**Hand-over after visit: hire company for film and survey crews**

They want a camera quadcopter of the 770 mm class (between opposite rotors) with a gimbal. Volume is 300 a year.

**Carries**
- Their mirrorless cameras, up to 0.7 kg with lens. Lens axis is 37 mm above the base and 60 mm below the hot shoe, barrels reach 58 mm, and the thread is 1/4-20.
- Their six-cell packs: 22.2 V, 16 Ah, 190 x 80 x 70 mm, 1.8 kg, XT90 plug.

**Flight**
- Take-off mass at most 9.5 kg, with full thrust at least 1.8 times the weight.
- 12 minutes of hover at that mass, with a fifth of the charge left.
- Open air, dry weather, strong sun.

**Picture**
- The camera turns round without end, looks from level to straight down, and keeps the horizon in a 30 degree bank.
- With the camera level, a picture 40 degrees high shows no part of the craft, whichever way it looks.
- No rotor shake in hover.

**Ground**
- Standing, with the camera level, everything under the craft except its feet clears the ground by 50 mm.
- Survives a 3 g landing at full mass, level or on the ends of its feet.
- Travels in a case of 600 x 450 x 700 mm inside. Propellers may come off with a key; everything else is done by hand.

**If it fails in the air**
- It comes down at 9 m/s or less, with the motors stopped.
- This still works with the main flight computer hung or the flight pack dead.
- Crews reset it themselves. Their insurer allows no pyrotechnics or gas cartridges.

**Money and maker**
- Works cost under EUR 4,500, without camera and pack.
- We are a small-lot metal machining shop. We have no dust extraction for cutting carbon-fibre sheet, and there is money for five moulds at most.

---

## What the numbers ask for

- **Hover:** 9.5 kg is 93 N, or 23.3 N a rotor. Full thrust must reach 168 N.
- **Landing:** 3 g is 280 N, or 140 N a skid. On the end of a 360 mm skid that is 140 x 0.18 = 25 N m.
- **Shake:** the frame must not ring at the rotors' hover speed.

## Layout: what goes where

Two plates, 44 mm apart, form the hub. The parachute needs the open top, so the pack is strapped to an upright plate behind and the gimbal hangs in front. The pack gives 1.8 x 99 = 178 kg mm backwards and the loaded gimbal about 1.6 x 45 = 72 forwards. The centre of mass therefore lies about 12 mm back, and the rear rotors carry some 4 % more than the mean.

| Question | Option | Verdict |
|---|---|---|
| Stowing the arms | Hinge at the upper edge | Thrust opens the joint: 48 N x 232 mm / 42 mm = 265 N on the latch |
| | **Hinge at the lower edge, folding down** | Thrust shuts the joint; the latch carries only the arm's weight |
| Clear picture | Fixed legs | A strut crosses lens height about 200 mm from the middle, in the picture |
| | Legs that turn with the camera | The pan bearings would take the 280 N landing |
| | **Legs that swing up to level** | The skids rise out of the picture, up to 3 degrees of lean |
| Holding a leg down | Servo alone | 509 N link pull x 14.1 mm throw = 7.2 N m; the servo stalls at 3.2 |
| | **Crank past dead centre, on a stop** | The gears carry none of it |
| Hub plates | Phenolic laminate | About 8 GPa against aluminium's 69 |
| | Solid aluminium, 2 mm | About 450 g a pair |
| | **Pocketed aluminium** | About 240 g a pair |

## Rotors and arms

At 770 mm, neighbouring rotor axes are 544 mm apart, so 457 mm propellers leave 87 mm between tips. Each is estimated to give 48 N for 1.1 N m at 6,000 rpm. That is 1.1 x 628 = 691 W from a 780 W direct-drive motor. Heaviest hover needs 0.53 N m of its rated 0.7. Two 686 bearings carry each shaft.

The arm is a bought carbon tube, 30 x 28 mm. At the sleeve's end the stress is 48 x 185 / 639 = 14 MPa, so stiffness sets the size. Heaviest hover is 4,180 rpm, or 70 Hz. The lowest arm mode is estimated at 84 Hz.

Standing, the latch holds at most 0.55 kg x 9.81 x 232 / 42 = 30 N, and three times that in a 3 g landing. Its hook face tapers by 4 degrees, so the spring drives it home whatever the tolerances.

## Legs that lock themselves

A 140 N landing gives 140 x 0.1167 = 16.3 N m at the pivot. The link acts 32 mm from the pivot, so it pulls 509 N. The crank rests 5 degrees past centre on a 4 mm pin, and is past centre again with the leg up. The horn has its own 10 mm journal in the bracket, so the servo gives torque only.

Lifting a level leg takes about 0.3 N m at the pivot. With the link 12 mm from the pivot there, that is under 0.4 N m at the crank, against 1.1 rated.

The strut bends under 43 N sideways: 43 x 321 / 435 = 32 MPa. A landing on the skid's end adds up to 25,000 / 435 = 57 MPa. A tie joins the two brackets, so the legs' splay doesn't bend the lower plate.

## A gimbal that balances before it drives

The cost aim decides on one motor type for all three axes; pan and roll also share housing and shaft. Each motor gives 0.2 N m rated. Roll carries about 1.1 kg; balanced to 3 mm, that needs 0.03 N m. The rest turns about 0.0054 kg m2 at 31 rad/s2.

Balance therefore has three adjustments:
- the yoke slides 16 mm on its hub;
- the camera slides 32 mm on its base;
- the cage slides 8 mm on its brackets.

A slip ring lets pan turn without end. Leads for roll and tilt pass through hollow 8 mm shafts.

## Coming down without the main computer

With gas and pyrotechnics excluded, a coil spring throws the canopy out. Compressed by 107 mm at about 0.6 N/mm, it gives 65 N. The lid's hook sees about half of that. With friction of 0.2, the release servo needs about 0.05 N m of its rated 0.12.

A second controller can shut a gate in the throttle lines, then fire the parachute. It and the release servo have a backup cell. A pin across the canister makes packing safe.

## Pieces, materials and processes

Five moulds at most means that moulding goes only where a blade or a radio-clear shell needs it.

| Pieces | Material | Process and what it asks |
|---|---|---|
| Lower / top hub plate | 7075-T6 / 6061-T6 | Routed, all pockets from one side |
| Deck, battery, carrier and gimbal plates, gear tie | Phenolic laminate | Routed from 2 mm sheet, outside if the shop can't extract the dust; about half aluminium's weight |
| Canister / piston | Phenolic laminate | Sawn tube / turned, both outside too if the shop can't extract the dust |
| Arm tubes, struts, skids, rails | Carbon-fibre epoxy | Bought cut to length, so no carbon dust |
| Root blocks, sleeves, latches, pods, leg and gimbal frames | 6061-T6 | Milled; most deep pockets have 3.2 mm corners |
| Motor bases, bells, gimbal rotor cans, mast feet | 6061-T6 | Turned |
| Motor and gimbal shafts | Stainless 303 | Turned |
| Lid, lid crank, controller lids | 6061-T6 | Laser-cut |
| Left and right propellers | PA6-GF30, UV-stabilised | Two moulds; blades draw straight |
| Puck shells | ASA, for the sun | Two moulds |
| Ejector spring / safety pin | Spring steel / stainless 304 | Coiled / bent |
| Circuit boards | FR4 | Etched and reflowed |

Stators, magnet rings, speed controllers, servos, bearings, radios, slip ring and canopy are bought.

## Leads across the moving joints

The pack feeds a distribution board through 8 AWG leads. A 14 AWG pair runs to each arm through an XT60 coupling. Inside the tube the leads lie in waves, which give the 25 mm that the fold draws out.

## Assembly and service

1. Build the motors into their pods, and the pods onto the arms.
2. Fit root blocks, leg units and posts to the lower plate, then boards, deck and controllers.
3. Build canister and masts on the top plate, and close the hub.
4. Pin and plug in the arms.
5. Clamp the rails to the gimbal's carrier and hang both from the posts; add the battery plate, then the propellers.

An arm comes off with one pin and its plugs. A controller's three boards lift out together.

## Check against the brief

The model after this text doesn't have legs that swing past level, which a clear picture from a leaning craft needs. The propellers' spin test after ageing, the buyer's answer on the lean and the other open points below hold up its release.

| Target | Verdict |
|---|---|
| 770 mm class | Met: 2 x 385 mm |
| Take-off 9.5 kg | Not shown yet: the budget is 5.29 kg empty, but the pieces add up to about 6.1, so 8.6 kg with pack and camera. That is less than a tenth under the limit, on estimated weights; the first craft has to be weighed |
| Thrust 1.8 times weight | To be tested: 192 / 93 = 2.06 |
| 12 min hover | To be tested: 935 W at the shafts, 80 % efficiency and 3 A for the rest make 56 A, or 13.7 min |
| Camera and pack fit | Camera met: 64 mm lens opening, 97 mm between base and shoe plates. The pack's XT90 plug is met too, but its place is not yet: at its pad's middle the pack's top, at 365 + 40 = 405 mm, meets the screw heads under the hub, at 404. It must sit 4 mm lower, on a ledge that the model lacks |
| Camera movement | Met, except straight down past 10 degrees of lean: endless pan, tilt +-100, roll +-135 degrees for a bank of 30. When the craft leans back by 10 degrees, straight down lies at 90 + 10 = 100, which a limit of 90 would miss; the stop is at 104. Past 10 degrees of lean, the gimbal's controller has to turn the pan half round, and the picture with it, a routine still to be written; straight down then lies at 90 less the lean |
| Clear 40 degree picture | Missed in flight, met only with the craft level: raised skid ends lie about 23 degrees above level, 20 needed, so past 23 - 20 = 3 degrees of lean they can dip into the picture. Question to the buyer: how far may the craft lean with the picture still clear? For that angle, the legs' swing past level, a new crank and the room under the propellers have to be worked out. Legs can help only up to about 9 degrees: the rear propellers' tips lie 359 mm above the lens and 646 mm out, or 29 degrees above level, and 29 - 20 = 9 |
| No shake in hover | To be tested: the arms' 84 Hz clears 70, but the pack may not |
| 50 mm ground clearance | Met: about 68 mm, under the shutter plug, or 63 with the cage slid right down |
| 3 g landing | To be tested: on the skid ends the lower plate sees an estimated 450 MPa against 470 yield. 4 % is too thin for an estimate, so its beams must be widened first |
| Case, by hand | Met: 502 x 360 x 631 mm in 600 x 450 x 700, propellers off |
| 9 m/s descent | To be tested: 3 m2 with a drag factor of 0.8 gives 8.0 m/s |
| Release with computer or pack dead | To be tested; second controller and backup cell provided |
| Reset by crew, no gas or pyrotechnics | Met: spring, pressed down by hand against 65 N, and safety pin |
| Dry weather, sun | To be tested: the pods are vented and ASA stands the sun, but the foam sleeves may age in it, and so may the propellers, though their nylon is UV-stabilised |
| Five moulds | Met: four |
| EUR 4,500 | Not costed; shared gimbal parts, stock tubes and few moulds serve it. Prices and shop hours for 300 a year have to be added up before release |

I accept only the third of these; the rest stay open:
- The arm modes are crossed in bursts near full throttle, at 100 Hz. If the arms ring there, they need stiffer tubes.
- The pack may rock on its pad at hover speed, and the deck's first mode is estimated at 52 Hz. The first frame needs a vibration run. Before that, the pack's mode has to be calculated, and the pad stiffened if it lies near 70 Hz.
- The second controller stops the motors but can't fly the craft.
- The pack's main lead has no fuse, as on any multirotor. A short in it can start a fire, but a fuse that blew in the air would stop all four rotors. One that surely holds the 140 A peak has to be found.
- The propeller's thin root needs a spin test. Plain nylon can turn brittle in strong sun, so the blades are of a UV-stabilised grade; they must still pass that test after ageing in the sun, or get a root thicker than 3 mm.

design.py (build123d, millimetres) builds the pieces and their assembly, and ends with product, the parts list, where each made piece names the folder of its shop programs. Its other words: bodies: what moves as one, the first standing still; joins: how the copies of a body hold; joints: a tree, each at 0 in the pose drawn; stops: copies that meet at the end of a range; loops: pins that close a linkage; springs: their two ends; cables: drawn only; order: each copy with the way it comes from, and how far; show: about six seconds of the product at work; yearly: how many are made in a year; spec: the ratings, loads, sizes and flows of such a product; drives: what moves each axis; tools: tool points with their payload; balances: it walks, flies, swims or balances. Part 1 of 4:

FILE: design.py
"""Camera quadcopter of the 770 mm class: folding arms, retracting legs, three-axis gimbal and parachute canister."""
import math
from collections import defaultdict

from build123d import *

# Screws and nuts in metal go in with medium thread-locker, and the rotors' bearings with retaining compound

X, Y, Z = Vector(1, 0, 0), Vector(0, 1, 0), Vector(0, 0, 1)
PITCH = {2: 0.4, 2.5: 0.45, 3: 0.5, 4: 0.7, 5: 0.8}
CLEAR = {2: 2.4, 2.5: 2.9, 3: 3.4, 4: 4.5}
COUNTERBORE = 5.2  # for the 4.5 head of an M2.5 cap screw, which has more play in it than the shank in its hole
LEAD = 0.3  # lead-in chamfer of seats and pin holes
PRESS = 0.02  # a pressed pin or bush is this much larger than its hole
SEAT_686, SEAT_128 = 12.99, 11.99  # N7 seats of the ball bearings
SEAT_688, WAVE_H = 16.01, 0.9  # H6 seat, in which a wave washer of this fitted height preloads the bearing
RUN = 0.05  # running play
BOND = 0.1  # bond line, on the diameter
SLIT = 2.2  # slit of a pinch clamp
SEAM_W, SEAM_DEEP = 1.1, 0.3

# Hub
ARM_ANGLES = (45, 135, 225, 315)
ARM_Z = 434
PLATE_T = 2
TAB_IN, TAB_OUT, TAB_HALF = 126, 146, 21
HUB_HALF = (TAB_IN + TAB_HALF) / math.sqrt(2)
PLATE_SKIN, PLATE_RIB, PLATE_BEAM, PLATE_BOSS, POCKET_R, POCKET_LEAST = 0.8, 2, 14, 10, 3.2, 200  # the hub plates are pocketed from below, where a pocket has this area or more
FLOOR_HOLE, ROOF_HOLE, TAB_WINDOW, GEAR_WINDOW = 52, 72, (111, -11, 140, 11), (62, -18, 77, 18)  # lightening holes, the third only a pocket, the last two at each root block and gear bracket
SEAT_WINDOWS = (111, -11.5, 143, 11.5), (118, -18, 136, 18)  # under each root block the lower plate's window is a cross between the screws
HAUNCH, HAUNCH_FROM, HAUNCH_TO = 11, 16, 44  # the lower plate's beams are this much wider at the edges of a gear bracket, and taper from there
BLOCK_IN, BLOCK_OUT, BLOCK_HALF, BLOCK_LOW, BLOCK_TOP = 108, 151, 20, -25, 19
BLOCK_SCREWS = [(x, y) for x in (114, 140) for y in (-15.5, 15.5)]
FLOOR_Z, ROOF_Z = ARM_Z + BLOCK_LOW, ARM_Z + BLOCK_TOP  # inner faces of the two hub plates
UNDER_Z, TOP_Z = FLOOR_Z - PLATE_T, ROOF_Z + PLATE_T  # their outer faces
DECK_X, DECK_Y, DECK_RISE = 58, 84, 18
DECK_POSTS = [(x, y) for x in (-50, 50) for y in (-78, 78)]
HUB_POSTS = [(side * x, y) for side in (-1, 1) for x, y in ((55, -97), (97, -55), (97, 55), (38, 98))]
CLIP_X = 60  # cable clips, along each arm
POWER_W, POWER_T, POWER_RISE = 70, 1.6, 7  # distribution board
POWER_HOLES = [(x, y) for x in (-16, 16) for y in (-30, 30)]
ARM_PAD, BATTERY_PAD, OUTLET_X, OUTLET_Y = (38, 3.9), (27, 7), (-7.5, 0, 7.5), 30  # its pads: along and across each arm, and for the small loads
FLOOR_WAYS = [(-66, 32), (66, -32), (0, 45), (24, -44)]  # cable ways
ROOF_WAY, WAY_D = (0, 78), 14
SADDLE_X, SADDLE_FOOT = 58, 2  # grips the battery leads
COUPLING_X, COUPLING_L = 76, 24  # each arm's XT60 coupling, along the arm
DECK_WAY, SWITCH, SWITCH_D, SWITCH_PIVOT, SWITCH_THROW = (-1, 76), (-12, 95), 6, 7, 25  # the parachute's arming switch
SMA_D, AERIALS = 6.35, [("Receiver aerial", (-16, 96)), ("Receiver aerial", (-2, 96)), ("Telemetry aerial", (-28, 93))]  # standard SMA, 1/4-36 UNS; they hang clear of the plates
BRIDLE_R, BRIDLE_EYE, BRIDLE_EYE_D = 124, 4.8, 5  # the parachute is tied through two eyes in each root block's roof

# Arm fold and latch, along the arm and above its axis
FOLD_X, FOLD_Z, FOLD_R, FOLD_PIN, FOLD_BUSH, FOLD_HALF, FOLD_HEEL = 153, -21, 4.5, 4, 6, 14, 5
FLANGE_OUT, FLANGE_HALF, FLANGE_LOW = 161, 19, -16
SLEEVE_D, SLEEVE_OUT, SLEEVE_PAD, SLEEVE_PAD_END = 33, 200, 17.5, 184
SLEEVE_SCREWS, SLEEVE_SCREW_Z, EAR_HALF = (180, 195), -18.8, 4.5
RIDGE_X, RIDGE_TOP, HOOK_PLAY, HOOK_TAPER = 148.5, 22, 0.03, 4
LATCH_X, LATCH_Z, LATCH_HALF, LATCH_PIN, LATCH_HEEL = 168.5, 21, 5, 2.5, 21
TOE_X, TOE_GAP, NOSE_L, NOSE_ANGLE = 159, 0.35, 5, 30  # the toe stops the latch 2 degrees past shut; the nose rides over the ridge
SPRING_X, SPRING_D, SPRING_WIRE, SPRING_LOW, SPRING_TOP, SPRING_FREE = 178.5, 6, 0.6, 16.3, 23.3, 9.8  # 6.7 N
TUBE_D, TUBE_WALL, TUBE_IN, TUBE_OUT = 30, 1, 160, 337

# Motor pod
MOTOR_X = 385
POD_IN, POD_OUT, POD_HALF, POD_TOP, POD_WALL, POD_ROOF = 297, 426, 19.5, 19, 1.2, 3
COVER_IN, COVER_DEEP, CAP_DEEP, CAP_GAP = 338, 8, 17, 0.5
CLAMP_SCREWS = [(x, y) for x in (305, 328) for y in (-18.3, 18.3)]
COVER_COLUMNS = [(x, y) for x in (352, 414) for y in (-17.5, 17.5)]
COVER_INSET, POD_BOSS, COVER_BOSS = 0.2, 4, 4.5  # the screws stand inboard in their columns, and the cover's bosses reach further in, to keep a wall round the counterbores
COVER_SCREWS = [(x, y - math.copysign(COVER_INSET, y)) for x, y in COVER_COLUMNS]
COLUMN_D, COLUMN_TOP, FLANK_SUNK, VENT_PITCH = 6.5, 15, 0.8, 6.5
GROMMET_Y, GROMMET_W = 4, 8

# Rotor motor, above the pod's top
MOTOR_SCREWS = [(x, y) for x in (-10.6, 10.6) for y in (-10.6, 10.6)]  # 30 mm circle
BASE_D, BASE_FOOT, BASE_T, BASE_TUBE, BASE_TOP, BASE_WINDOW = 63, 44, 5.5, 20, 24, 23.5
STATOR_D, STATOR_Z, STATOR_H, STATOR_SLOTS, POLES = 57, 10, 10, 24, 28
RING_D, RING_Z, RING_H = 64, 8.5, 13
BELL_D, BELL_LOW, BELL_RIM, BELL_CEILING, BELL_TOP, BELL_HUB = 68, 6.5, 24.5, 27.5, 33.5, 26
BELL_GROOVES, GROOVE_W, BELL_SPOKES = (8.5, 12.3, 16.1, 19.9), 2, 6
SHAFT_D, SHAFT_FLAT, SHAFT_LOW, SHIM_T, ROTOR_WAVE_H = 6, 2.5, -2.6, 1.5, 0.6
CLIP_Z, CLIP_D, CLIP_GROOVE = -1.2, 5, 0.75  # groove of a DIN 6799 size 5 clip, below the base so that the clip goes on from the side
PILOT_D, PROP_SCREW = 4, 6  # standard propeller face: 4 mm pilot, two M3 screws 12 mm apart
PROP_HUB_D, PROP_HUB_T, CLAMP_T = 24, 3.5, 2.5
PROP_ANGLES = (90, 96, 90, 91)
BLADE = [  # radius, chord, pitch angle, thickness, lead and height of the chord's middle
    (4, 20, 0, 3, 0, 0), (12, 20, 0, 3, 0, 0), (21, 21, 4, 3.2, 0, 0), (32, 24, 12, 3.4, -0.5, -0.3), (46, 33, 19, 3.6, -2, -1.2),
    (62, 42, 20.5, 3.8, -3, -1.8), (80, 45, 18.5, 3.7, -3, -1.6), (102, 43, 15.5, 3.4, -2.5, -1.1), (128, 39, 13, 3, -2, -0.8),
    (155, 35, 11, 2.6, -1.5, -0.9), (180, 30, 10, 2.3, -1, -1.4), (200, 25.5, 9, 2, -1, -2), (214, 21, 8.5, 1.8, -1.2, -2.5),
    (223, 16, 8, 1.6, -2, -2.9), (228.5, 8, 8, 1.4, -3.5, -3.3)]
CAMBER = 0.035  # of the chord; the propeller gives 48 N for 1.1 N m at 6,000 rpm

# Landing gear, right side
SKID_X, SKID_D, SKID_L, FOAM_D, FOAM_BORE, FOAM_L = 238, 18, 360, 26, 17.6, 100
LEG_ANGLE, LEG_D, LEG_WALL, PIVOT_Z = 18, 25, 1, 372
LEG_L = (PIVOT_Z - FOAM_D / 2) / math.cos(math.radians(LEG_ANGLE))
PIVOT_X = SKID_X - LEG_L * math.sin(math.radians(LEG_ANGLE))
PIVOT_PIN, PIVOT_BUSH, SOCKET_D, FORK_HALF = 6, 8, 29, 18
KNEE_TOP, KNEE_LOW, KNEE_RING, KNEE_PIN = -20, -56, 8, (-20.5, -32.5)
TEE_D, TEE_L, TEE_SEAT, TEE_TOP, TEE_BAND, TEE_NOTCH = 21, 38, 14, 36, 9, 10
SERVO_X, SERVO_Z, WEB_FRONT, WEB_BACK, GEAR_IN, GEAR_WEB, GEAR_LOW = 80, 371, 3, 1, 40, 101, 349
CHEEK_LOW = 355  # the wall behind the fork ends blunt at this height
TIE_X, TIE_Z, TIE_W, TIE_HOLE = 46, 354, 10, 3.1
SERVO_Y, SERVO_L, SERVO_W, SERVO_UP, SERVO_DOWN, SERVO_AXIS, SERVO_EAR = 13.1, 40.4, 20, 10, 26.7, 10.1, 2.5  # it stands behind the web
SPLINE_D, SPLINE_ROOT, SPLINE_TEETH, SPLINE_TOP = 5.9, 5.4, 25, 15.4  # standard 25-tooth servo spline
SERVO_HOLES = [(x, y) for x in (-34.85, 14.65) for y in (-5, 5)]  # standard servo: 49.5 x 10
GEAR_SCREWS = [(x, y) for x in (48, 95) for y in (-12, 12)]
SADDLE_SCREWS = GEAR_SCREWS[:2]
PAST_CENTRE, TAIL_ANGLE, TAIL_HALF, CRANK_HALF, STOP_REACH, UP_REACH, STOP_D = 5, 243, 3, 3.75, 16.5, 12.5, 4  # the crank passes dead centre at both ends
HORN_LOW, HORN_ARM, HORN_TOP, HORN_SCREW, LINK_FACE, LINK_T, LINK_PIN = 12.1, 28.2, 32.6, 30.4, 34.7, 2.5, 4  # from the servo's ears
JOURNAL_D, BUSH_D, BUSH_L, BUSH_FLANGE, BUSH_FACE, BOSS_D = 10, 12, 15, 18, -14, 16  # the horn's own bearing, which takes the link's pull

# Battery plate, posts and gimbal rails
POST_Y, POST_T, POST_IN, POST_OUT, POST_SCREWS = (-55, 95), 6, 57, 76, (49, 60)
RAIL_X, RAIL_Z, RAIL_D, RAIL_FROM, RAIL_TO, RAIL_SCREW, RAIL_CAP, RAIL_GAP = 69, 310, 10, -59, 125, 9, 6.5, 0.3
BAY_SCREWS = [(69.5, 395), (69.5, 356), (54, 316)]
STRAP_X, STRAP_W, STRAP_T, STRAP_SLOTS = 41.5, 26, 1.5, (333, 398)
GRIP_W, GRIP_H, GRIP_T, BATTERY_Z = 124, 52, 4, 365  # the pad under the pack stands higher than the screws' heads
CARRIER_Y, DAMPER_D, DAMPER_H = 35, 14, 14
DAMPERS = [(x, y) for x in (-36, 36) for y in (-30, 30)]

# Gimbal; the sizes of a drive run from the face of the link that it turns
PAN_Y, PAN_Z, ROLL_Z, ROLL_X, TILT_X, TILT_Y = 45, 297, 133, 67.5, -29, -67.5
PAN_ANGLE, ROLL_ANGLE, TILT_ANGLE = 30, 130, 84
ROLL_RANGE, TILT_RANGE = 135, 100  # each way; in flight the roll uses 40, and the tilt still looks straight down when the craft leans back by 10
ROLL_STOP_R, ROLL_STOP_ANGLE, TILT_STOP_R, TILT_STOP_H = 14, 90, 21.5, 7  # stops at 160 and 104 degrees keep the leads from winding up
SPACER_T, HOUSING_W, HOUSING_NOSE, DRIVE_FLANGE, DRIVE_FACE, DRIVE_TOP = 2.5, 26, 10.5, 37.5, 41, 60.5
SPIGOT_D, COIL_Z, COIL_H, COIL_D, CAN_D, CAN_BORE, CAN_LOW, CAN_SEAM, CAN_TOP, CAN_HUB = 15, 46, 12, 34, 40, 38, 43.5, 53, 65, 70
COIL_SLOTS, CAN_POLES = 24, 28  # narrow poles, whose flux the magnet ring's thin steel carries
MAGNET_BORE, ENCODER_BORE, ENCODER_Z, ENCODER_T = 16, 17, 67.5, 1.5  # magnet and sensor board each sit on a pilot
AXLE_D, AXLE_BORE, AXLE_GRIP, AXLE_HEAD, AXLE_END, AXLE_FLAT = 8, 5, 8.5, 12, 73, 3.5
GUARD_D, GUARD_T, GUARD_BAR = 43, 2.5, 5.5
GUARD_BARS = [(x, y) for x in (-16.6, 16.6) for y in (-16.6, 16.6)]
RING_SCREWS = [(-11.5, 0), (11.5, 0)]
FOOT_SCREWS = [(s, y) for s in (15, 33) for y in (-9.2, 9.2)]
BEAM_HALF, BEAM_CEILING, MAST_IN, MAST_OUT, MAST_HALF, MAST_TOP, MAST_WAY = 11, 282, 83, 103, 6.5, 266, 93.5
BEAM_SCREWS = [(100, 263), (100, 254), (86, 247), (86.5, 238.5)]
HOOD_SCREWS, HOOD_LOW, HOOD_BOARD, HOOD_SEAM = [(92, 159), (100, 159)], 155, (111.5, 187), 188
BAR_T, BAR_HALF, IDLE_Y, IDLE_T, MOTOR_ARM_T, YOKE_SCREW = 10, 12, 91, 8, 9, 7
BAR_WALL, BAR_SEAM, REBATE, HUB_SCREW, HUB_BOSS = 2, 26, 1.5, 6.2, 11
TRIM = (-2, 14)  # the yoke slides this far on its hub until the camera balances in roll; a 0.7 kg body with its lens takes about 10
TILT_SHORTER = DRIVE_FACE - SPACER_T - MOTOR_ARM_T
BOX_L, BOX_W, BOX_H, BOX_SCREW, BOX_X, BOX_SEAT, PAN_BOX_X = 52, 28, 15, 23, 22, 11, 36
DRIVER_L, DRIVER_W, DRIVER_HOLE, BOARD_T = 36, 23, 15, 1
DRIVER_FEED, DRIVER_MOTOR, DRIVER_ENCODER, DRIVER_ONWARD = (6.5, 7.2), (-11, -7.2), (-3.5, -7.2), (7, -7.2)  # its keyed sockets
CAGE_BACK, CAGE_FRONT, CAGE_TOP, CAGE_LOW, CAGE_SIDE = 18, 26, 76, -62, 52
IDLE_SCREWS, TILT_SCREWS = (-11, 11), (-7, 7)
CAGE_MID = (CAGE_BACK + CAGE_FRONT) / 2
LENS, LENS_D, LEAF_T, IDLE_SEAT = (-8, -13), 64, 4, 98
SENSOR_BOX, SENSOR_H, SENSOR_SCREWS = (-43, 13, -1, 49), 24, [(-34, 40), (-8, 24)]
SHOE_FLANK_SCREW = (CAGE_SIDE + 7, 12, 14)
CAMERA_TRAVEL, CAMERA_END = (-32, 0), -39  # the camera slides back until its lens balances in tilt
SHOE_SCREWS, BASE_SCREWS, BASE_X = (-33, 7), (-26, -6), -45  # a mirrorless camera's lens axis lies 37 above its base and 60 below its hot shoe

# Parachute canister, above the top plate; the latch is at +x
CAN_ANGLE, CHUTE_D, CHUTE_WALL, CHUTE_LOW, CHUTE_TOP = 45, 100, 1.2, 3, 139
COLLAR_D, COLLAR_H, COLLAR_PIN_Z, COLLAR_SCREW_R = 106, 9, 6, 42
RIM_D, RIM_LOW, RIM_TOP, RIM_BORE, LID_T = 103, 132, 141.5, 95, 2
COLLAR_PINS, RIM_HOLES, RIM_HOLE_Z = (25, 115, 205, 295), (40, 130, 220, 310), 136
LID_X, LID_Z, LID_PIN, LID_HALF, LID_TAB, LID_OPEN = -57, 135, 3, 4.5, 58, 115
KNUCKLE_SCREWS, KNUCKLE_T = [(-46, 0), (-40.5, 0)], 4
BUFFER_D, BUFFER_T, BUFFER_DROP = 8, 3, 11  # with the lid open it lies on the tube, this far below the hinge
GLIDE_X, GLIDE_D, GLIDE_T, GLIDE_STEM = 55.7, 4, 0.7, 2.5  # acetal button that the hook slides on
CRANK_X, CRANK_Z, CRANK_T, CRANK_TIP, CRANK_PLAY = 55.5, 127, 3, (24.5, -4), 0.3
TRIP_X, TRIP_Y, TRIP_Z, TRIP_HORN, TRIP_ARM, TRIP_ANGLE, TRIP_SWING, TRIP_HOLES = 58, 13.5, 99.5, 15, 10, -10, 45, (-19.2, 8.6)
EJECT_D, EJECT_WIRE, EJECT_LOW, EJECT_TOP, EJECT_FREE = 34, 2, 1.2, 32, 138
PATCHES = [("Wide patch", 314, 10), ("Patch", 236, 10), ("Patch", 30, 10), ("Patch", 140, 10), ("Patch", 200, 62)]  # piece, angle from +x, height
RISER_ANGLE, CORD_R = 207, 54.6
PISTON_D, PISTON_WALL, PISTON_LOW, PISTON_SEAT = 96.8, 1.5, 4, 1
SAFETY_D, SAFETY_HOLE, SAFETY_ANGLE, SAFETY_OUT, SAFETY_BEND = 2.5, 2.7, 45, 58, 8  # pin across the tube, which keeps the piston cocked for packing and transport

# Satellite masts, above the top plate
MASTS = [(-32, 85), (32, 85)]
ROD_D, ROD_LOW, ROD_TOP, FOOT_D, FOOT_H, HEAD_LOW, PUCK_Z = 4, 16, 159, 14, 30, 152, 161.5
FOOT_GROOVES, FOOT_GROOVE_W = (8, 10, 12, 14), 0.7
PUCK_LEADS = (15, 85)  # where the lead leaves each puck, from +x
PUCK_D, PUCK_H, PUCK_WALL, PUCK_WAY, PUCK_LIP, PUCK_SEAM = 55, 7.2, 1.8, 19.5, 0.9, -17

# Flight controllers
PILOT_Y, CASE_L, CASE_W, CASE_H, CASE_WALL, CASE_LID, TAPE_T = 25, 66, 44, 17.5, 1.5, 1, 1
CASE_SCREWS = [(x, y) for x in (-30, 30) for y in (-19, 19)]
CASE_LAMP, SOCKET_HALF = (11, 14), 16
SOCKETS = {"arm 3": (-1, -12), "supply": (-1, -5.5), "bus": (-1, 3.5), "arm 2": (-1, 12), "arm 4": (1, -12), "gimbal": (1, -5.5), "satellite": (1, 3.5), "arm 1": (1, 12),
           "parachute": (0, -15), "receiver": (0, -5.2), "lamp": (0, 4.1), "telemetry": (0, 12), "usb": (0, 20.7)}  # the end at -x or +x, or 0 for the side at -y; the place along it
STACK_L, STACK_W, STACK_Z, STACK_GAP, STACK_PLUG = 52, 39, 3, 8, 22.5
STACK_HOLES = [(-22.5, -16), (22.5, 16)]
SENSOR_W, PAD_T, PAD_W, PAD_Y, BALLAST_T = 26, 2, 5, 10.5, 1.5


# ---------------------------------------------------------------- sketches and features

def polar(r, angle):
    return r * math.cos(math.radians(angle)), r * math.sin(math.radians(angle))


def turned(point, angle):
    (c, s), (x, y) = polar(1, angle), point[:2]
    return (x * c - y * s, x * s + y * c, *point[2:])


def rounded(sketch, corners):
    """The sketch with the corner nearest each (x, y, radius) rounded."""
    with BuildSketch() as result:
        add(sketch)
        for x, y, r in corners:
            fillet(result.vertices().sort_by_distance((x, y, 0))[0], r)
    return result.sketch


def outline(*points):
    """A polygon; a third number rounds that corner."""
    with BuildSketch() as sketch:
        Polygon(*[p[:2] for p in points], align=None)
    return rounded(sketch.sketch, [p for p in points if len(p) == 3])


def mirrored(*half):
    """A polygon from its half at +x."""
    return outline(*half, *[(-p[0], *p[1:]) for p in reversed(half)])


def rect(x0, y0, x1, y1, r=0):
    return outline(*[(x, y, r) if r else (x, y) for x, y in ((x0, y0), (x1, y0), (x1, y1), (x0, y1))])


def centred(w, h, r=0):
    return rect(-w / 2, -h / 2, w / 2, h / 2, r)


def discs(d, *centres):
    with BuildSketch() as sketch:
        with Locations(*(centres or [(0, 0)])):
            Circle(d / 2)
    return sketch.sketch


def slot(a, b, width):
    with BuildSketch() as sketch:
        SlotCenterPoint(((a[0] + b[0]) / 2, (a[1] + b[1]) / 2), b, width)
    return sketch.sketch


def around(sketch, count, start=0):
    with BuildSketch() as result:
        with PolarLocations(0, count, start):
            add(sketch)
    return result.sketch


def blended(sketch, r):
    """The sketch with its inside corners rounded for the cutter."""
    edges = sketch.wires()[0].order_edges()
    turn = [((a % 1).cross(b % 0).Z, b @ 0) for a, b in zip(edges, edges[1:] + edges[:1])]
    way = math.copysign(1, sum((e @ 0).cross(e @ 0.5).Z + (e @ 0.5).cross(e @ 1).Z for e in edges))
    return rounded(sketch, [(p.X, p.Y, r) for bend, p in turn if bend * way < -0.05])


def pad(sketch, axis, start, end, mode=Mode.ADD):
    """Extrudes along an axis. The sketch lies in (y, z) for "x", in (x, z) for "y" and in (x, y) for "z"."""
    plane = {"x": Plane.YZ.offset(start), "y": Plane.XZ.offset(-start), "z": Plane.XY.offset(start)}[axis]
    extrude(plane * sketch, end - start, dir={"x": X, "y": Y, "z": Z}[axis], mode=mode)


def pocket(sketch, axis, start, end):
    pad(sketch, axis, start, end, Mode.SUBTRACT)


def trim(sketch, axis, start, end):
    pad(sketch, axis, start, end, Mode.INTERSECT)


def spin(profile):
    """Revolves (radius, z) points about z."""
    revolve(Plane.XZ * outline(*profile), Axis.Z)


def holes(mouths, into, d, depth, lead=0):
    with Locations(*[Plane(m, z_dir=into) for m in mouths]):
        Cylinder(d / 2, depth, align=(Align.CENTER, Align.CENTER, Align.MIN), mode=Mode.SUBTRACT)
        if lead:
            Cone(d / 2 + lead, d / 2, lead, align=(Align.CENTER, Align.CENTER, Align.MIN), mode=Mode.SUBTRACT)


def tapped(mouths, into, m, depth, blind=True):
    holes(mouths, into, m, depth)
    if blind:
        holes(mouths, into, m - PITCH[m], depth + 2 * PITCH[m])


def at_z(points, z):
    return [(x, y, z) for x, y in points]


def at_y(points, y):
    return [(x, y, z) for x, z in points]


def tube(d, bore, length, start=0):
    with BuildPart() as part:
        pad(discs(d) - discs(bore), "z", start, start + length)
    return part.part


def sheet(sketch, thickness):
    with BuildPart() as part:
        pad(sketch, "z", 0, thickness)
    return part.part


# ---------------------------------------------------------------- linkages

PIN_X, PIN_Z, _ = Vector(PIVOT_X, PIVOT_Z) + Vector(turned(KNEE_PIN, LEG_ANGLE))
LOWERED = Vector(SERVO_X - PIN_X, SERVO_Z - PIN_Z)  # from the knee's pin to the crank's axis
RAISED = Vector(PIVOT_X - SERVO_X, PIVOT_Z - SERVO_Z) + Vector(turned(KNEE_PIN, 90))  # and back, with the leg level
THROW = (RAISED.length - LOWERED.length) / (2 * math.cos(math.radians(PAST_CENTRE)))
CRANK_ANGLE = math.degrees(math.atan2(LOWERED.Y, LOWERED.X)) + PAST_CENTRE
CRANK_SWING = CRANK_ANGLE - math.degrees(math.atan2(RAISED.Y, RAISED.X)) + PAST_CENTRE
CRANK_PIN = (SERVO_X + polar(THROW, CRANK_ANGLE)[0], SERVO_Z + polar(THROW, CRANK_ANGLE)[1])
LINK_L, LINK_Y = math.dist(CRANK_PIN, (PIN_X, PIN_Z)), SERVO_Y - LINK_FACE
STOP_PINS = [tuple(Vector(SERVO_X, SERVO_Z) + Vector(p))[:2] for p in (turned((STOP_REACH, TAIL_HALF + STOP_D / 2), TAIL_ANGLE), turned((UP_REACH, -CRANK_HALF - STOP_D / 2), CRANK_ANGLE - CRANK_SWING))]
TRIP_PIN = (TRIP_X + polar(TRIP_ARM, TRIP_ANGLE)[0], TRIP_Z + polar(TRIP_ARM, TRIP_ANGLE)[1])
HOOK_PIN = (CRANK_X + CRANK_TIP[0], CRANK_Z + CRANK_TIP[1])
TRIP_L = math.dist(TRIP_PIN, HOOK_PIN)
HEEL = Vector(SLEEVE_PAD_END - LATCH_X, LATCH_HEEL - LATCH_Z)
LATCH_SWING = math.degrees(math.atan2(HEEL.Y, HEEL.X) + math.asin((LATCH_Z - SLEEVE_PAD) / HEEL.length))
PISTON_TOP = EJECT_TOP + PISTON_SEAT
SAFETY_Z, SAFETY_PULL = PISTON_TOP + SAFETY_D / 2, CHUTE_D + 5


# ---------------------------------------------------------------- hub

def hub_outline():
    tab = [(TAB_IN, -TAB_HALF, 12), (TAB_OUT, -TAB_HALF, 3), (TAB_OUT, TAB_HALF, 3), (TAB_IN, TAB_HALF, 12)]
    return outline(*[turned(p, a) for a in ARM_ANGLES for p in tab]) - discs(CLEAR[3], *HUB_POSTS, *[turned(p, a) for a in ARM_ANGLES for p in BLOCK_SCREWS])


def hub_pockets(ribs, bosses):
    """What lies between a hub plate's rim, the seats of the root blocks, its ribs (from, to, width) and its bosses (diameter, centres).."""
    with BuildSketch() as room:
        add(centred(*[2 * (HUB_HALF - PLATE_RIB - POCKET_R)] * 2))
        add(around(rect(BLOCK_IN - POCKET_R, -BLOCK_HALF - POCKET_R, BLOCK_OUT, BLOCK_HALF + POCKET_R), 4, ARM_ANGLES[0]), mode=Mode.SUBTRACT)
        for start, end, width in ribs:
            add(slot(start, end, width + 2 * POCKET_R), mode=Mode.SUBTRACT)
        for d, centres in [(PLATE_BOSS, HUB_POSTS), *bosses]:
            add(discs(d + 2 * POCKET_R, *centres), mode=Mode.SUBTRACT)
        offset(amount=POCKET_R)
    return Sketch([face for face in room.faces() if face.area >= POCKET_LEAST])


def make_lower_plate():
    gear = [turned(p, a) for a in (0, 180) for p in GEAR_SCREWS]
    posts = [(side * x, y) for side in (-1, 1) for x in POST_SCREWS for y in POST_Y]
    (inner, outer), edge = POST_SCREWS, HUB_HALF - PLATE_BEAM / 2
    half = [((edge, -HUB_HALF), (edge, HUB_HALF), PLATE_BEAM), (*GEAR_SCREWS[:2], PLATE_BOSS),  # the beam takes a leg's load to the root blocks
            *[((edge - HAUNCH, way * HAUNCH_FROM), (edge, way * HAUNCH_TO), PLATE_BEAM) for way in (-1, 1)],  # its haunches take a landing on the skid's end
            ((outer, POST_Y[0]), polar(BLOCK_IN, ARM_ANGLES[3]), PLATE_BOSS), *[((inner, y), (outer, y), PLATE_BOSS) for y in POST_Y]]  # seats of the posts
    ribs = [((side * x0, y0), (side * x1, y1), width) for side in (-1, 1) for (x0, y0), (x1, y1), width in half]
    ribs += [((x, -HUB_HALF), (x, HUB_HALF), PLATE_RIB) for x in (-inner, 0, inner)] + [((-inner, y), (inner, y), PLATE_RIB) for _, y in POWER_HOLES[:2]]
    bosses = [(PLATE_BOSS, DECK_POSTS + POWER_HOLES + [place for _, place in AERIALS]), (WAY_D + 2 * PLATE_RIB, FLOOR_WAYS), (FLOOR_HOLE + 2 * PLATE_RIB, [(0, 0)])]
    with BuildPart() as plate:
        pad(hub_outline(), "z", 0, PLATE_T)
        pocket(hub_pockets(ribs, bosses), "z", 0, PLATE_T - PLATE_SKIN)
        for window in SEAT_WINDOWS:
            pocket(around(rect(*window, POCKET_R), 4, ARM_ANGLES[0]), "z", 0, PLATE_T)
        pocket(around(rect(*GEAR_WINDOW, POCKET_R), 2), "z", 0, PLATE_T)
        holes(at_z(gear + posts + DECK_POSTS + POWER_HOLES, 0), Z, CLEAR[3], PLATE_T)
        holes(at_z([place for _, place in AERIALS], 0), Z, SMA_D + 0.15, PLATE_T)
        pocket(discs(WAY_D, *FLOOR_WAYS) + discs(FLOOR_HOLE), "z", 0, PLATE_T)  # cable ways and lightening hole
    return plate.part


def make_top_plate():
    angles = [a + CAN_ANGLE for a in ARM_ANGLES]
    screws = [polar(COLLAR_SCREW_R, a) for a in angles]
    ends = [(HUB_HALF, 0), *[turned((BLOCK_IN, y), math.copysign(ARM_ANGLES[0], -y)) for _, y in BLOCK_SCREWS[:2]]]
    ribs = [(screw, turned(end, a), PLATE_RIB) for screw, a in zip(screws, angles) for end in ends]  # from each of the canister's screws to the rim and to two root blocks
    bosses = [(PLATE_BOSS, screws), (FOOT_D, MASTS), (WAY_D + 2 * PLATE_RIB, [ROOF_WAY, SWITCH]), (ROOF_HOLE + 2 * PLATE_RIB, [(0, 0)])]
    with BuildPart() as plate:
        pad(hub_outline(), "z", 0, PLATE_T)
        pocket(hub_pockets(ribs, bosses) + around(rect(*TAB_WINDOW, POCKET_R), 4, ARM_ANGLES[0]), "z", 0, PLATE_T - PLATE_SKIN)
        pocket(around(rect(TAB_OUT - 4, -LATCH_HALF - 2, TAB_OUT + 4, LATCH_HALF + 2, 2), 4, ARM_ANGLES[0]), "z", 0, PLATE_T)  # room for the latch hooks
        holes(at_z(screws, 0), Z, CLEAR[3], PLATE_T)
        holes(at_z(MASTS, 0), Z, CLEAR[4], PLATE_T)
        holes(at_z([SWITCH], 0), Z, SWITCH_D + 0.2, PLATE_T)
        pocket(discs(WAY_D, ROOF_WAY) + discs(ROOF_HOLE), "z", 0, PLATE_T)  # cable way and lightening hole
        pocket(around(slot((BRIDLE_R, -BRIDLE_EYE), (BRIDLE_R, BRIDLE_EYE), BRIDLE_EYE_D + 3), 4, ARM_ANGLES[0]), "z", 0, PLATE_T)  # the bridle touches no edge of the plate
    return plate.part


def make_deck():
    with BuildPart() as deck:
        pad(centred(2 * DECK_X, 2 * DECK_Y, 6), "z", 0, PLATE_T)
        holes(at_z(DECK_POSTS, 0), Z, CLEAR[3], PLATE_T)
        pocket(around(slot((46, -34), (46, 34), 12), 2) + discs(9, DECK_WAY), "z", 0, PLATE_T)  # cable ways
        pocket(around(rect(-21, PILOT_Y - 11, 21, PILOT_Y + 11, 6), 2) + rect(12, 54, 42, 76, 6), "z", 0, PLATE_T)  # lightening holes
    return deck.part


def make_root_block():
    half, ridge, (inner, outer) = BLOCK_HALF, RIDGE_TOP, sorted({x for x, _ in BLOCK_SCREWS})
    low, top, step = BLOCK_LOW + 3, BLOCK_TOP - 1.5, 6
    witness = [(x, z) for x in (inner, outer) for z in (low + 3, top - 3)]  # a small hole in the boss of each screw
    panels = [outline((rib, low, 1.6), (boss, low, 1.6), (boss, low + step, 3), (end, low + step, 1.6), (end, top - step, 1.6), (boss, top - step, 3), (boss, top, 1.6), (rib, top, 1.6))
              for rib, boss, end in ((122.5, inner + 3.5, BLOCK_IN + 2), (125, outer - 3.5, BLOCK_OUT - 3))]  # sunk side panels, with a rib between them
    with BuildPart() as block:
        pad(outline((BLOCK_IN, BLOCK_LOW), (BLOCK_OUT, BLOCK_LOW), (BLOCK_OUT, ridge - 1), (BLOCK_OUT - 1, ridge), (RIDGE_X, ridge),
                    (RIDGE_X, BLOCK_TOP), (BLOCK_IN, BLOCK_TOP)), "y", -half, half)
        pad(discs(2 * FOLD_R, (FOLD_X, FOLD_Z)), "y", -half, half)
        for side in (-1, 1):
            pocket(rect(RIDGE_X - 1, side * (LATCH_HALF + 2), BLOCK_OUT, side * half), "z", BLOCK_TOP, ridge)
            for panel in panels:
                pocket(panel, "y", side * (half - 0.8), side * half)
            holes(at_y(witness, side * half), -Y * side, 2, 2)
            holes([(FOLD_X - 7, side * half, FOLD_Z - 1)], -Y * side, 2, 3)
        pocket(rect(FOLD_X - FOLD_HEEL, BLOCK_LOW - 1, FOLD_X + 6, FLANGE_LOW + 1.5), "y", -FOLD_HALF, FOLD_HALF)  # its wall stops the fold
        pocket(mirrored((11.5, BLOCK_LOW + 3, 3.2), (11.5, -15.5, 1), (17.5, -15.5, 3.2), (17.5, 9.5, 3.2), (11.5, 9.5, 1), (11.5, BLOCK_TOP - 3, 3.2)),
               "x", BLOCK_IN, BLOCK_OUT)  # cable way
        pocket(rect(118.5, -17.8, 135.5, 17.8, 3.2), "z", BLOCK_LOW, 0)
        pocket(rect(118.5, 11, 135.5, 17.8, 3.2) + rect(118.5, -17.8, 135.5, -11, 3.2), "z", 0, BLOCK_TOP)
        eyes = [(BRIDLE_R, y) for y in (-BRIDLE_EYE, BRIDLE_EYE)]
        holes(at_z(eyes, BLOCK_TOP), -Z, BRIDLE_EYE_D, 3, 0.8)
        holes(at_z(eyes, BLOCK_TOP - 3), Z, BRIDLE_EYE_D, 3, 0.8)
        holes([(FOLD_X, half, FOLD_Z)], -Y, FOLD_PIN - PRESS, 2 * half, LEAD)
        tapped(at_z(BLOCK_SCREWS, BLOCK_TOP), -Z, 3, 7)
        tapped(at_z(BLOCK_SCREWS, BLOCK_LOW), Z, 3, 7)
    return block.part


# ---------------------------------------------------------------- arm

def make_root_sleeve():
    lug, r, fork = FOLD_HALF - 0.1, SLEEVE_D / 2, 9
    with BuildPart() as sleeve:
        pad(blended(discs(SLEEVE_D) + rect(-fork, 0, fork, LATCH_Z + 3) + rect(-EAR_HALF - 2, SLEEVE_SCREW_Z - 3.3, EAR_HALF + 2, 0), 5.2), "x", FLANGE_OUT, SLEEVE_OUT)
        pocket(outline((FLANGE_OUT, 30), (FLANGE_OUT, BLOCK_TOP), (LATCH_X - 4, BLOCK_TOP), (LATCH_X - 2.5, LATCH_Z + 3), (LATCH_X + 2.5, LATCH_Z + 3),
                       (LATCH_X + 5, SLEEVE_PAD), (SLEEVE_PAD_END, SLEEVE_PAD), (SLEEVE_PAD_END + 2, r + 0.1), (SLEEVE_OUT, r + 0.1), (SLEEVE_OUT, 30)), "y", -r, r)
        pocket(outline((FLANGE_OUT, -30), (FLANGE_OUT, -r - 0.1), (SLEEVE_SCREWS[0] - 5, -r - 0.1, 3.2), (SLEEVE_SCREWS[0] - 4, -30)), "y", -r, r)
        pad(mirrored((FLANGE_HALF, FLANGE_LOW), (FLANGE_HALF, BLOCK_TOP - 4), (FLANGE_HALF - 4, BLOCK_TOP)), "x", BLOCK_OUT, FLANGE_OUT)
        heel = outline((BLOCK_OUT, FLANGE_LOW + 2), (BLOCK_OUT, FLANGE_LOW, 3.2), (FOLD_X - 4, FOLD_Z + 2), (FOLD_X + 2, FOLD_Z - FOLD_HEEL), (FLANGE_OUT, FOLD_Z - FOLD_HEEL),
                       (FLANGE_OUT, FLANGE_LOW + 2))  # stops the fold
        pad(discs(2 * FOLD_R, (FOLD_X, FOLD_Z)) + heel, "y", -lug, lug)
        pocket(rect(FLANGE_OUT, -LATCH_HALF - 0.2, SLEEVE_PAD_END, LATCH_HALF + 0.2), "z", SLEEVE_PAD, 30)
        holes([(SLEEVE_OUT, 0, 0)], -X, TUBE_D, SLEEVE_OUT - TUBE_IN, LEAD)
        holes([(TUBE_IN, 0, 0)], -X, TUBE_D - 2.5, TUBE_IN - BLOCK_OUT)
        pocket(rect(FLANGE_OUT + 6, -SLIT / 2, SLEEVE_OUT, SLIT / 2), "z", -30, 0)
        holes([(FOLD_X, lug, FOLD_Z)], -Y, FOLD_BUSH - PRESS, 2 * lug, LEAD)
        holes([(LATCH_X, fork, LATCH_Z)], -Y, LATCH_PIN - PRESS, 2 * fork)
        holes([(SPRING_X, 0, SLEEVE_PAD)], -Z, SPRING_D + 0.5, SLEEVE_PAD - SPRING_LOW)
        mouths = [(x, SLEEVE_SCREW_Z) for x in SLEEVE_SCREWS]
        holes(at_y(mouths, r), -Y, 5, r - EAR_HALF)
        holes(at_y(mouths, EAR_HALF), -Y, CLEAR[2.5], EAR_HALF)
        tapped(at_y(mouths, 0), -Y, 2.5, r, blind=False)
    return sleeve.part


def make_arm_latch():
    """The hook's face tapers, too little to let go, so that the spring drives it home whatever the scatter of the sizes."""
    hook = lambda z: (RIDGE_X - HOOK_PLAY + (z - RIDGE_TOP) * math.tan(math.radians(HOOK_TAPER)), z)
    tip, toe = hook(BLOCK_TOP + 0.5), BLOCK_TOP + TOE_GAP
    with BuildPart() as latch:
        pad(outline((tip[0] - 0.8, tip[1]), tip, (*hook(RIDGE_TOP + 2), 1.1), (TOE_X - 2, 25.5, 3.2), (TOE_X, toe), (LATCH_X - 4, toe, 1.1), (LATCH_X - 2.5, LATCH_Z - 2.9, 2),
                    (LATCH_X + 2, LATCH_Z - 2.9, 2), (LATCH_X + 4.5, 20), (SLEEVE_PAD_END, LATCH_HEEL), (192, 24.8), (192, 26.8), (LATCH_X, 24.3, 10), (156, 29.5, 12), (146, 26.5, 4),
                    (tip[0] - 0.8 - NOSE_L, tip[1] + NOSE_L * math.tan(math.radians(NOSE_ANGLE)))), "y", -LATCH_HALF, LATCH_HALF)
        holes([(LATCH_X, LATCH_HALF, LATCH_Z)], -Y, LATCH_PIN + 0.1, 2 * LATCH_HALF)
        holes([(SPRING_X, 0, SPRING_TOP)], -Z, SPRING_D + 0.5, 5)
    return latch.part


def make_latch_spring():
    return tube(SPRING_D, SPRING_D - 2 * SPRING_WIRE, SPRING_TOP - SPRING_LOW)


def make_arm_tube():
    return tube(TUBE_D, TUBE_D - 2 * TUBE_WALL, TUBE_OUT - TUBE_IN)


def pod_plan(start, end, columns):
    """The pod from above, with the columns that its screws stand in."""
    nose = [(end - 3, -POD_HALF), (end, 3 - POD_HALF), (end, POD_HALF - 3), (end - 3, POD_HALF)] if end == POD_OUT else [(end, -POD_HALF), (end, POD_HALF)]
    return blended(outline((start, -POD_HALF), *nose, (start, POD_HALF)) + discs(COLUMN_D, *columns), 3.2)


def pod_room(boss):
    inside = POD_HALF - POD_WALL
    a, b = COVER_SCREWS[0][0], COVER_SCREWS[-1][0]
    side = [(COVER_IN + 2, inside, 3.2), (a - 4, inside, 3.2), (a - 2.5, inside - boss, 2), (a + 2.5, inside - boss, 2), (a + 6, inside, 3.2),
            (b - 6, inside, 3.2), (b - 2.5, inside - boss, 2), (POD_OUT - 2, inside - boss, 3.2)]
    return outline(*side, *[(x, -y, r) for x, y, r in reversed(side)])


def pod_flanks():
    """Sunk between the columns of the clamp."""
    (x0, _), (x1, _), y = CLAMP_SCREWS[0], CLAMP_SCREWS[-1], POD_HALF - FLANK_SUNK
    return rect(x0 + 4, y, x1 - 4, y + 7, 3.2) + rect(x0 + 4, -y - 7, x1 - 4, -y, 3.2)


def make_motor_pod():
    with BuildPart() as pod:
        pad(pod_plan(POD_IN, POD_OUT, CLAMP_SCREWS + COVER_COLUMNS) - pod_flanks(), "z", 0, COLUMN_TOP)
        pad(pod_plan(POD_IN, POD_OUT, CLAMP_SCREWS), "z", COLUMN_TOP, POD_TOP)
        pocket(outline((POD_OUT, POD_TOP - 5), (POD_OUT, POD_TOP), (POD_OUT - 5, POD_TOP)), "y", -POD_HALF, POD_HALF)
        pocket(pod_room(POD_BOSS) - rect(POD_OUT - 5.5, -POD_HALF, POD_OUT, POD_HALF), "z", 0, POD_TOP - POD_ROOF)
        holes([(POD_IN, 0, 0)], X, TUBE_D, TUBE_OUT - POD_IN)
        pocket(rect(TUBE_OUT - 5.5, -17.5, COVER_IN + 9, 17.5, 3.2), "z", 0, 11)  # cable way; the tube stops on the shoulder above it
        pocket(rect(POD_IN + 11, -10, POD_IN + 28, 10, 3.2), "z", 0, POD_TOP)
        for x0, x1, half in ((POD_IN + 11, POD_IN + 28, 17.3), (COVER_IN + 2, MOTOR_X - 16, 13), (MOTOR_X + 16, POD_OUT - 10, 13)):
            pocket(rect(x0, -half, x1, half, 3.2), "z", 0, POD_TOP - POD_WALL)
        for k in range(4):  # vents in the nose
            y = (k - 1.5) * VENT_PITCH
            pocket(slot((POD_OUT - 7, y), (POD_OUT + 2, y), 3.2), "z", POD_TOP - 5.5, POD_TOP)
        pocket(discs(13, (MOTOR_X, 0)) + slot((MOTOR_X - BASE_WINDOW, -GROMMET_Y), (MOTOR_X - BASE_WINDOW, GROMMET_Y), GROMMET_W), "z", 0, POD_TOP)  # shaft end and motor leads
        holes([(MOTOR_X + x, y, POD_TOP) for x, y in MOTOR_SCREWS], -Z, CLEAR[3], POD_TOP)
        tapped(at_z(CLAMP_SCREWS + COVER_SCREWS, 0), Z, 2.5, 7)
    return pod.part


def make_pod_cover():
    with BuildPart() as cover:
        pad(pod_plan(COVER_IN, POD_OUT, COVER_COLUMNS), "z", -COVER_DEEP, 0)
        pocket(pod_room(COVER_BOSS), "z", POD_WALL - COVER_DEEP, 0)
        holes(at_z(COVER_SCREWS, 0), -Z, CLEAR[2.5], COVER_DEEP)
        holes(at_z(COVER_SCREWS, -COVER_DEEP), Z, COUNTERBORE, 2.5)
    return cover.part

def make_pod_cap():
    with BuildPart() as cap:
        pad(pod_plan(POD_IN, TUBE_OUT, CLAMP_SCREWS) - pod_flanks(), "z", -CAP_DEEP, -CAP_GAP)
        trim(mirrored((23, 0), (23, -11), (15, -11, 3.2), (10, -CAP_DEEP)), "x", POD_IN, TUBE_OUT)
        holes([(POD_IN, 0, 0)], X, TUBE_D, TUBE_OUT - POD_IN)
        pocket(rect(POD_IN + 11, -17.3, POD_IN + 28, 17.3, 3.2), "z", -9.5, 0)
        pocket(rect(POD_IN + 11, -10, POD_IN + 28, 10, 3.2), "z", -CAP_DEEP, 0)
        holes(at_z(CLAMP_SCREWS, 0), -Z, CLEAR[2.5], CAP_DEEP)
    return cap.part


# ---------------------------------------------------------------- rotor

BASE_PROFILE = [(SEAT_686 / 2 + LEAD, 0), (BASE_FOOT / 2, 0), (BASE_FOOT / 2, 1.5), (BASE_D / 2 - 2, 3), (BASE_D / 2, BASE_T - 0.8), (BASE_D / 2, BASE_T), (BASE_TUBE / 2 + 1, BASE_T),
                (BASE_TUBE / 2 + 1, STATOR_Z), (BASE_TUBE / 2 - 0.02, STATOR_Z), (BASE_TUBE / 2 - 0.02, BASE_TOP - 0.5), (BASE_TUBE / 2 - 0.5, BASE_TOP),
                (SEAT_686 / 2 + LEAD, BASE_TOP), (SEAT_686 / 2, BASE_TOP - LEAD), (SEAT_686 / 2, BASE_TOP - 5), (5.5, BASE_TOP - 5), (5.5, 6), (SEAT_686 / 2, 6),
                (SEAT_686 / 2, LEAD)]  # seats for two 686 bearings


def make_motor_base():
    with BuildSketch() as window:
        with BuildLine():
            arc = CenterArc((0, 0), BASE_WINDOW, -24, 48)
        SlotArc(arc, 10.5)
    with BuildPart() as base:
        spin(BASE_PROFILE)
        pocket(around(window.sketch, 4), "z", 0, BASE_T)
        tapped(at_z(MOTOR_SCREWS, 0), Z, 3, BASE_T, blind=False)
    return base.part


BELL_BORE = RING_D / 2 + 0.03
BELL_PROFILE = [(BELL_BORE + LEAD, BELL_LOW), (BELL_D / 2 - 0.5, BELL_LOW), (BELL_D / 2, BELL_LOW + 0.5),
                *[p for z in BELL_GROOVES for p in ((BELL_D / 2, z), (BELL_D / 2 - 1, z), (BELL_D / 2 - 1, z + GROOVE_W), (BELL_D / 2, z + GROOVE_W))],
                (BELL_D / 2, BELL_RIM), (BELL_HUB / 2, BELL_TOP), (SHAFT_D / 2, BELL_TOP), (SHAFT_D / 2, BELL_CEILING + LEAD), (SHAFT_D / 2 + LEAD, BELL_CEILING),
                (22, BELL_CEILING), (BELL_BORE - 1, BELL_RIM - 1), (BELL_BORE - 1, RING_Z + RING_H), (BELL_BORE, RING_Z + RING_H), (BELL_BORE, BELL_LOW + LEAD)]
GRUB_Z = (BELL_CEILING + BELL_TOP) / 2


def make_motor_bell():
    window = outline((BELL_HUB / 2, -4.6), (32, -15.6), (32, 15.6), (BELL_HUB / 2, 4.6)) & discs(60)
    with BuildPart() as bell:
        spin(BELL_PROFILE)
        pocket(around(rounded(window, [(v.X, v.Y, 3.2) for v in window.vertices() if abs(v.Y) > 1]), BELL_SPOKES, 30), "z", BELL_RIM - 2, BELL_TOP)
        tapped([(x, 0, BELL_TOP) for x in (-PROP_SCREW, PROP_SCREW)], -Z, 3, BELL_TOP - BELL_CEILING, blind=False)
        tapped([(0, BELL_HUB / 2, GRUB_Z)], -Y, 3, BELL_HUB / 2, blind=False)
    return bell.part


SHAFT_END = BELL_TOP + PROP_HUB_T + CLAMP_T
SHAFT_PROFILE = [(0, SHAFT_LOW), (SHAFT_D / 2 - LEAD, SHAFT_LOW), (SHAFT_D / 2, SHAFT_LOW + LEAD), (SHAFT_D / 2, CLIP_Z), (CLIP_D / 2, CLIP_Z), (CLIP_D / 2, CLIP_Z + CLIP_GROOVE),
                 (SHAFT_D / 2, CLIP_Z + CLIP_GROOVE), (SHAFT_D / 2, BASE_TOP + ROTOR_WAVE_H), (4, BASE_TOP + ROTOR_WAVE_H),
                 (4, BELL_CEILING), (SHAFT_D / 2 + 0.01, BELL_CEILING), (SHAFT_D / 2 + 0.01, BELL_TOP - 0.6), (SHAFT_D / 2 - 0.2, BELL_TOP - 0.2), (PILOT_D / 2 - 0.02, BELL_TOP - 0.2),
                 (PILOT_D / 2 - 0.02, SHAFT_END - LEAD), (PILOT_D / 2 - LEAD, SHAFT_END), (0, SHAFT_END)]
GRUB_FLAT = (GRUB_Z - 1.7, GRUB_Z + 1.7)


def make_motor_shaft():
    with BuildPart() as shaft:
        spin(SHAFT_PROFILE)
        pocket(rect(-SHAFT_D, -SHAFT_D, -SHAFT_FLAT, SHAFT_D), "z", *GRUB_FLAT)  # the grub screw in it keeps the thrust from pulling the bell off
    return shaft.part


def blade_section(r, chord, angle, thick, lead, z):
    """A cambered aerofoil, sheared to its pitch so that it draws along z; its leading edge is at +y."""
    (wide, rise), full = polar(chord / 2, angle), min(angle / 6, 1)
    points = [(r, lead + wide * c, z + rise * c + 2 * CAMBER * wide * full * s * s + thick / 2 * s * (1 + 0.3 * full * c)) for c, s in (polar(1, a) for a in range(90, 450, 20))]
    return Face(Wire([Edge.make_spline(points, periodic=True, parameters=list(range(len(points) + 1)))]))


def make_left_propeller():
    """Turns anticlockwise, seen from above."""
    with BuildPart() as blade:
        loft([blade_section(*row) for row in BLADE])
    with BuildPart() as prop:
        pad(discs(PROP_HUB_D), "z", -PROP_HUB_T / 2, PROP_HUB_T / 2)
        with PolarLocations(0, 2):
            add(blade.part)
        pocket(discs(PILOT_D + 0.1) + discs(3.2, (-PROP_SCREW, 0), (PROP_SCREW, 0)), "z", -PROP_HUB_T, PROP_HUB_T)
    return prop.part


def make_right_propeller():
    with BuildPart() as prop:
        add(make_left_propeller())
        mirror(about=Plane.XZ, mode=Mode.REPLACE)
    return prop.part


CLAMP_PROFILE = [(PILOT_D / 2 + 0.05, 0), (PROP_HUB_D / 2, 0), (PROP_HUB_D / 2, CLAMP_T - 0.8), (PROP_HUB_D / 2 - 0.8, CLAMP_T), (3, CLAMP_T), (3, CLAMP_T + 2), (PILOT_D / 2 + 0.05, CLAMP_T + 2)]


def make_propeller_clamp():
    with BuildPart() as clamp:
        spin(CLAMP_PROFILE)
        holes([(x, 0, 0) for x in (-PROP_SCREW, PROP_SCREW)], Z, CLEAR[3], CLAMP_T)
    return clamp.part


# ---------------------------------------------------------------- landing gear

def make_gear_bracket():
    flange, inside, axis = UNDER_Z - 4.5, SOCKET_D / 2 + 0.2, (SERVO_X, SERVO_Z)
    ears, seat = [(SERVO_X + x, SERVO_Z + z) for x, z in SERVO_HOLES], SERVO_Y - SERVO_EAR
    with BuildPart() as bracket:
        pad(outline((GEAR_IN, UNDER_Z), (GEAR_IN, GEAR_LOW, 3), (GEAR_WEB, GEAR_LOW, 3), (GEAR_WEB + 4, PIVOT_Z - 12, 6), (PIVOT_X + 14, PIVOT_Z - 12, 11),
                    (PIVOT_X + 1, UNDER_Z - 14, 12), (GEAR_WEB + 3, UNDER_Z)), "y", -FORK_HALF, FORK_HALF)
        room = rect(GEAR_IN - 10, GEAR_LOW - 10, GEAR_WEB + 1, flange, 3.2) + rect(GEAR_WEB - 4, GEAR_LOW - 10, GEAR_WEB + 4, CHEEK_LOW)
        pocket(room, "y", -FORK_HALF, -WEB_FRONT)
        pocket(room, "y", WEB_BACK, FORK_HALF)
        pocket(rect(GEAR_IN - 5, GEAR_LOW - 5, TIE_X + TIE_W / 2 + 0.5, TIE_Z + TIE_W / 2 + 0.2, 3.2), "y", -PLATE_T / 2, WEB_BACK)  # seat of the tie
        holes([(TIE_X, -WEB_FRONT, TIE_Z)], Y, TIE_HOLE, WEB_FRONT)
        pocket(rect(GEAR_WEB + 4, GEAR_LOW - 10, PIVOT_X + 30, UNDER_Z), "y", -inside, inside)
        pad(blended(discs(BOSS_D, axis) + slot(axis, STOP_PINS[1], 2 * STOP_D), 3.2) + discs(2 * STOP_D, STOP_PINS[0]), "y", BUSH_FACE, -WEB_FRONT)  # bosses of the bush and both stops
        pad(slot(*ears[:2], 7) + slot(*ears[2:], 7), "y", WEB_BACK, seat)  # posts of the servo
        pocket(slot((GEAR_IN + 9, flange - 9), (GEAR_WEB - 12, flange - 9), 12) + slot((GEAR_IN + 17, SERVO_Z - 3), (GEAR_IN + 17, SERVO_Z + 7), 12), "y", -WEB_FRONT, WEB_BACK)
        pocket(rect(54, -15.5, 89, -WEB_FRONT - 0.5, 3.2) + rect(54, WEB_BACK + 0.5, 89, 15.5, 3.2), "z", flange, UNDER_Z)
        pocket(around(slot((9.5, -12), (9.5, 12), 7), 2).moved(Pos(0, 381)), "x", GEAR_WEB + 1, GEAR_WEB + 4)
        holes([(SERVO_X, BUSH_FACE, SERVO_Z)], Y, BUSH_D - PRESS, WEB_BACK - BUSH_FACE, LEAD)
        holes([(PIVOT_X, -FORK_HALF, PIVOT_Z)], Y, PIVOT_PIN - PRESS, 2 * FORK_HALF, LEAD)
        holes(at_y(STOP_PINS, BUSH_FACE), Y, STOP_D - PRESS, WEB_BACK - BUSH_FACE, LEAD)
        for side in (-1, 1):
            holes([(PIVOT_X - 9, side * FORK_HALF, PIVOT_Z + z) for z in (6, 17)], -Y * side, 2.2, FORK_HALF - inside)
        tapped(at_y(ears, seat), -Y, 3, 7)
        tapped(at_z(GEAR_SCREWS, UNDER_Z), -Z, 3, UNDER_Z - flange, blind=False)
    return bracket.part


def make_gear_tie():
    """Joins the two gear brackets, so that the legs' splay doesn't bend the lower plate.."""
    return sheet(slot((-TIE_X, 0), (TIE_X, 0), TIE_W) - discs(TIE_HOLE, (-TIE_X, 0), (TIE_X, 0)), PLATE_T)


KNEE_SCREWS = [(SOCKET_D / 2 + 3, z) for z in (KNEE_TOP - KNEE_RING / 2, KNEE_LOW + KNEE_RING / 2)]


def make_leg_bracket():
    r, ear, (px, pz) = SOCKET_D / 2, SOCKET_D / 2 + 6, KNEE_PIN
    with BuildPart() as bracket:
        pad(blended(discs(SOCKET_D) + rect(-26, -r, 0, r) + rect(0, -EAR_HALF - 1, ear, EAR_HALF + 1), 3.2), "z", KNEE_LOW, 10)
        trim(discs(18) + outline((9, 0), (-7.3, 5.2), (-19, -12, 6), (px - 6, pz, 6), (-17, KNEE_LOW), (ear, KNEE_LOW), (ear, KNEE_LOW + KNEE_RING), (-4, KNEE_LOW + KNEE_RING, 3.2),
                     (-4, KNEE_TOP - KNEE_RING, 3.2), (ear, KNEE_TOP - KNEE_RING), (ear, KNEE_TOP), (9, KNEE_TOP)), "y", -r, r)
        pocket(rect(-36, -r + 4, -r - 0.5, r - 4, 3.2), "z", KNEE_LOW, 10)
        pad(discs(7.5, KNEE_PIN), "y", LINK_Y, -r)
        holes([(0, 0, KNEE_LOW)], Z, LEG_D, KNEE_TOP - KNEE_LOW, LEAD)
        holes([(0, 0, KNEE_TOP)], Z, 16, 12)
        pocket(rect(10, -SLIT / 2, ear, SLIT / 2), "z", KNEE_LOW, KNEE_TOP)
        holes([(0, -r, 0)], Y, PIVOT_BUSH - PRESS, SOCKET_D, LEAD)
        tapped([(px, LINK_Y, pz)], Y, 3, 7)
        holes(at_y(KNEE_SCREWS, -r), Y, 5, r - EAR_HALF)
        holes(at_y(KNEE_SCREWS, -EAR_HALF), Y, CLEAR[2.5], EAR_HALF)
        tapped(at_y(KNEE_SCREWS, 0), Y, 2.5, r, blind=False)
    return bracket.part


def spline_section(play=0):
    """The corners of the servo's 25-tooth spline."""
    return [polar(((SPLINE_ROOT, SPLINE_D)[k % 2] + play) / 2, 180 * k / SPLINE_TEETH) for k in range(2 * SPLINE_TEETH)]


def make_gear_horn():
    """Its journal runs in the bracket, so that the servo gives torque only."""
    pin = polar(THROW, CRANK_ANGLE)
    with BuildPart() as horn:
        pad(blended(discs(13) + slot((0, 0), pin, 2 * CRANK_HALF) + slot((0, 0), polar(STOP_REACH + 1, TAIL_ANGLE), 2 * TAIL_HALF), 3.2), "z", HORN_ARM, HORN_TOP)
        pad(discs(2 * CRANK_HALF, pin), "z", HORN_TOP, LINK_FACE)
        pad(discs(JOURNAL_D - RUN), "z", HORN_LOW, HORN_ARM)
        holes([(0, 0, HORN_LOW)], Z, SPLINE_ROOT, 5)
        pocket(outline(*spline_section(RUN)), "z", HORN_LOW, SPLINE_TOP)
        holes([(0, 0, HORN_TOP)], -Z, CLEAR[3], HORN_TOP - HORN_LOW)
        holes([(0, 0, HORN_TOP)], -Z, 6, HORN_TOP - HORN_SCREW)
        holes(at_z([polar(r, TAIL_ANGLE) for r in (11, 15.5)], HORN_TOP), -Z, 2.2, HORN_TOP - HORN_ARM)
        tapped(at_z([pin], LINK_FACE), -Z, 3, LINK_FACE - HORN_ARM, blind=False)
    return horn.part


def make_gear_link():
    with BuildPart() as link:
        pad(slot((0, 0), (LINK_L, 0), 8), "z", 0, LINK_T)
        holes([(0, 0, 0), (LINK_L, 0, 0)], Z, LINK_PIN + 0.03, LINK_T)
    return link.part


def make_strut():
    return tube(LEG_D, LEG_D - 2 * LEG_WALL, LEG_L + KNEE_TOP - TEE_SEAT)


TEE_SCREW = (-SOCKET_D / 2 - 3.5, TEE_TOP - TEE_BAND / 2)
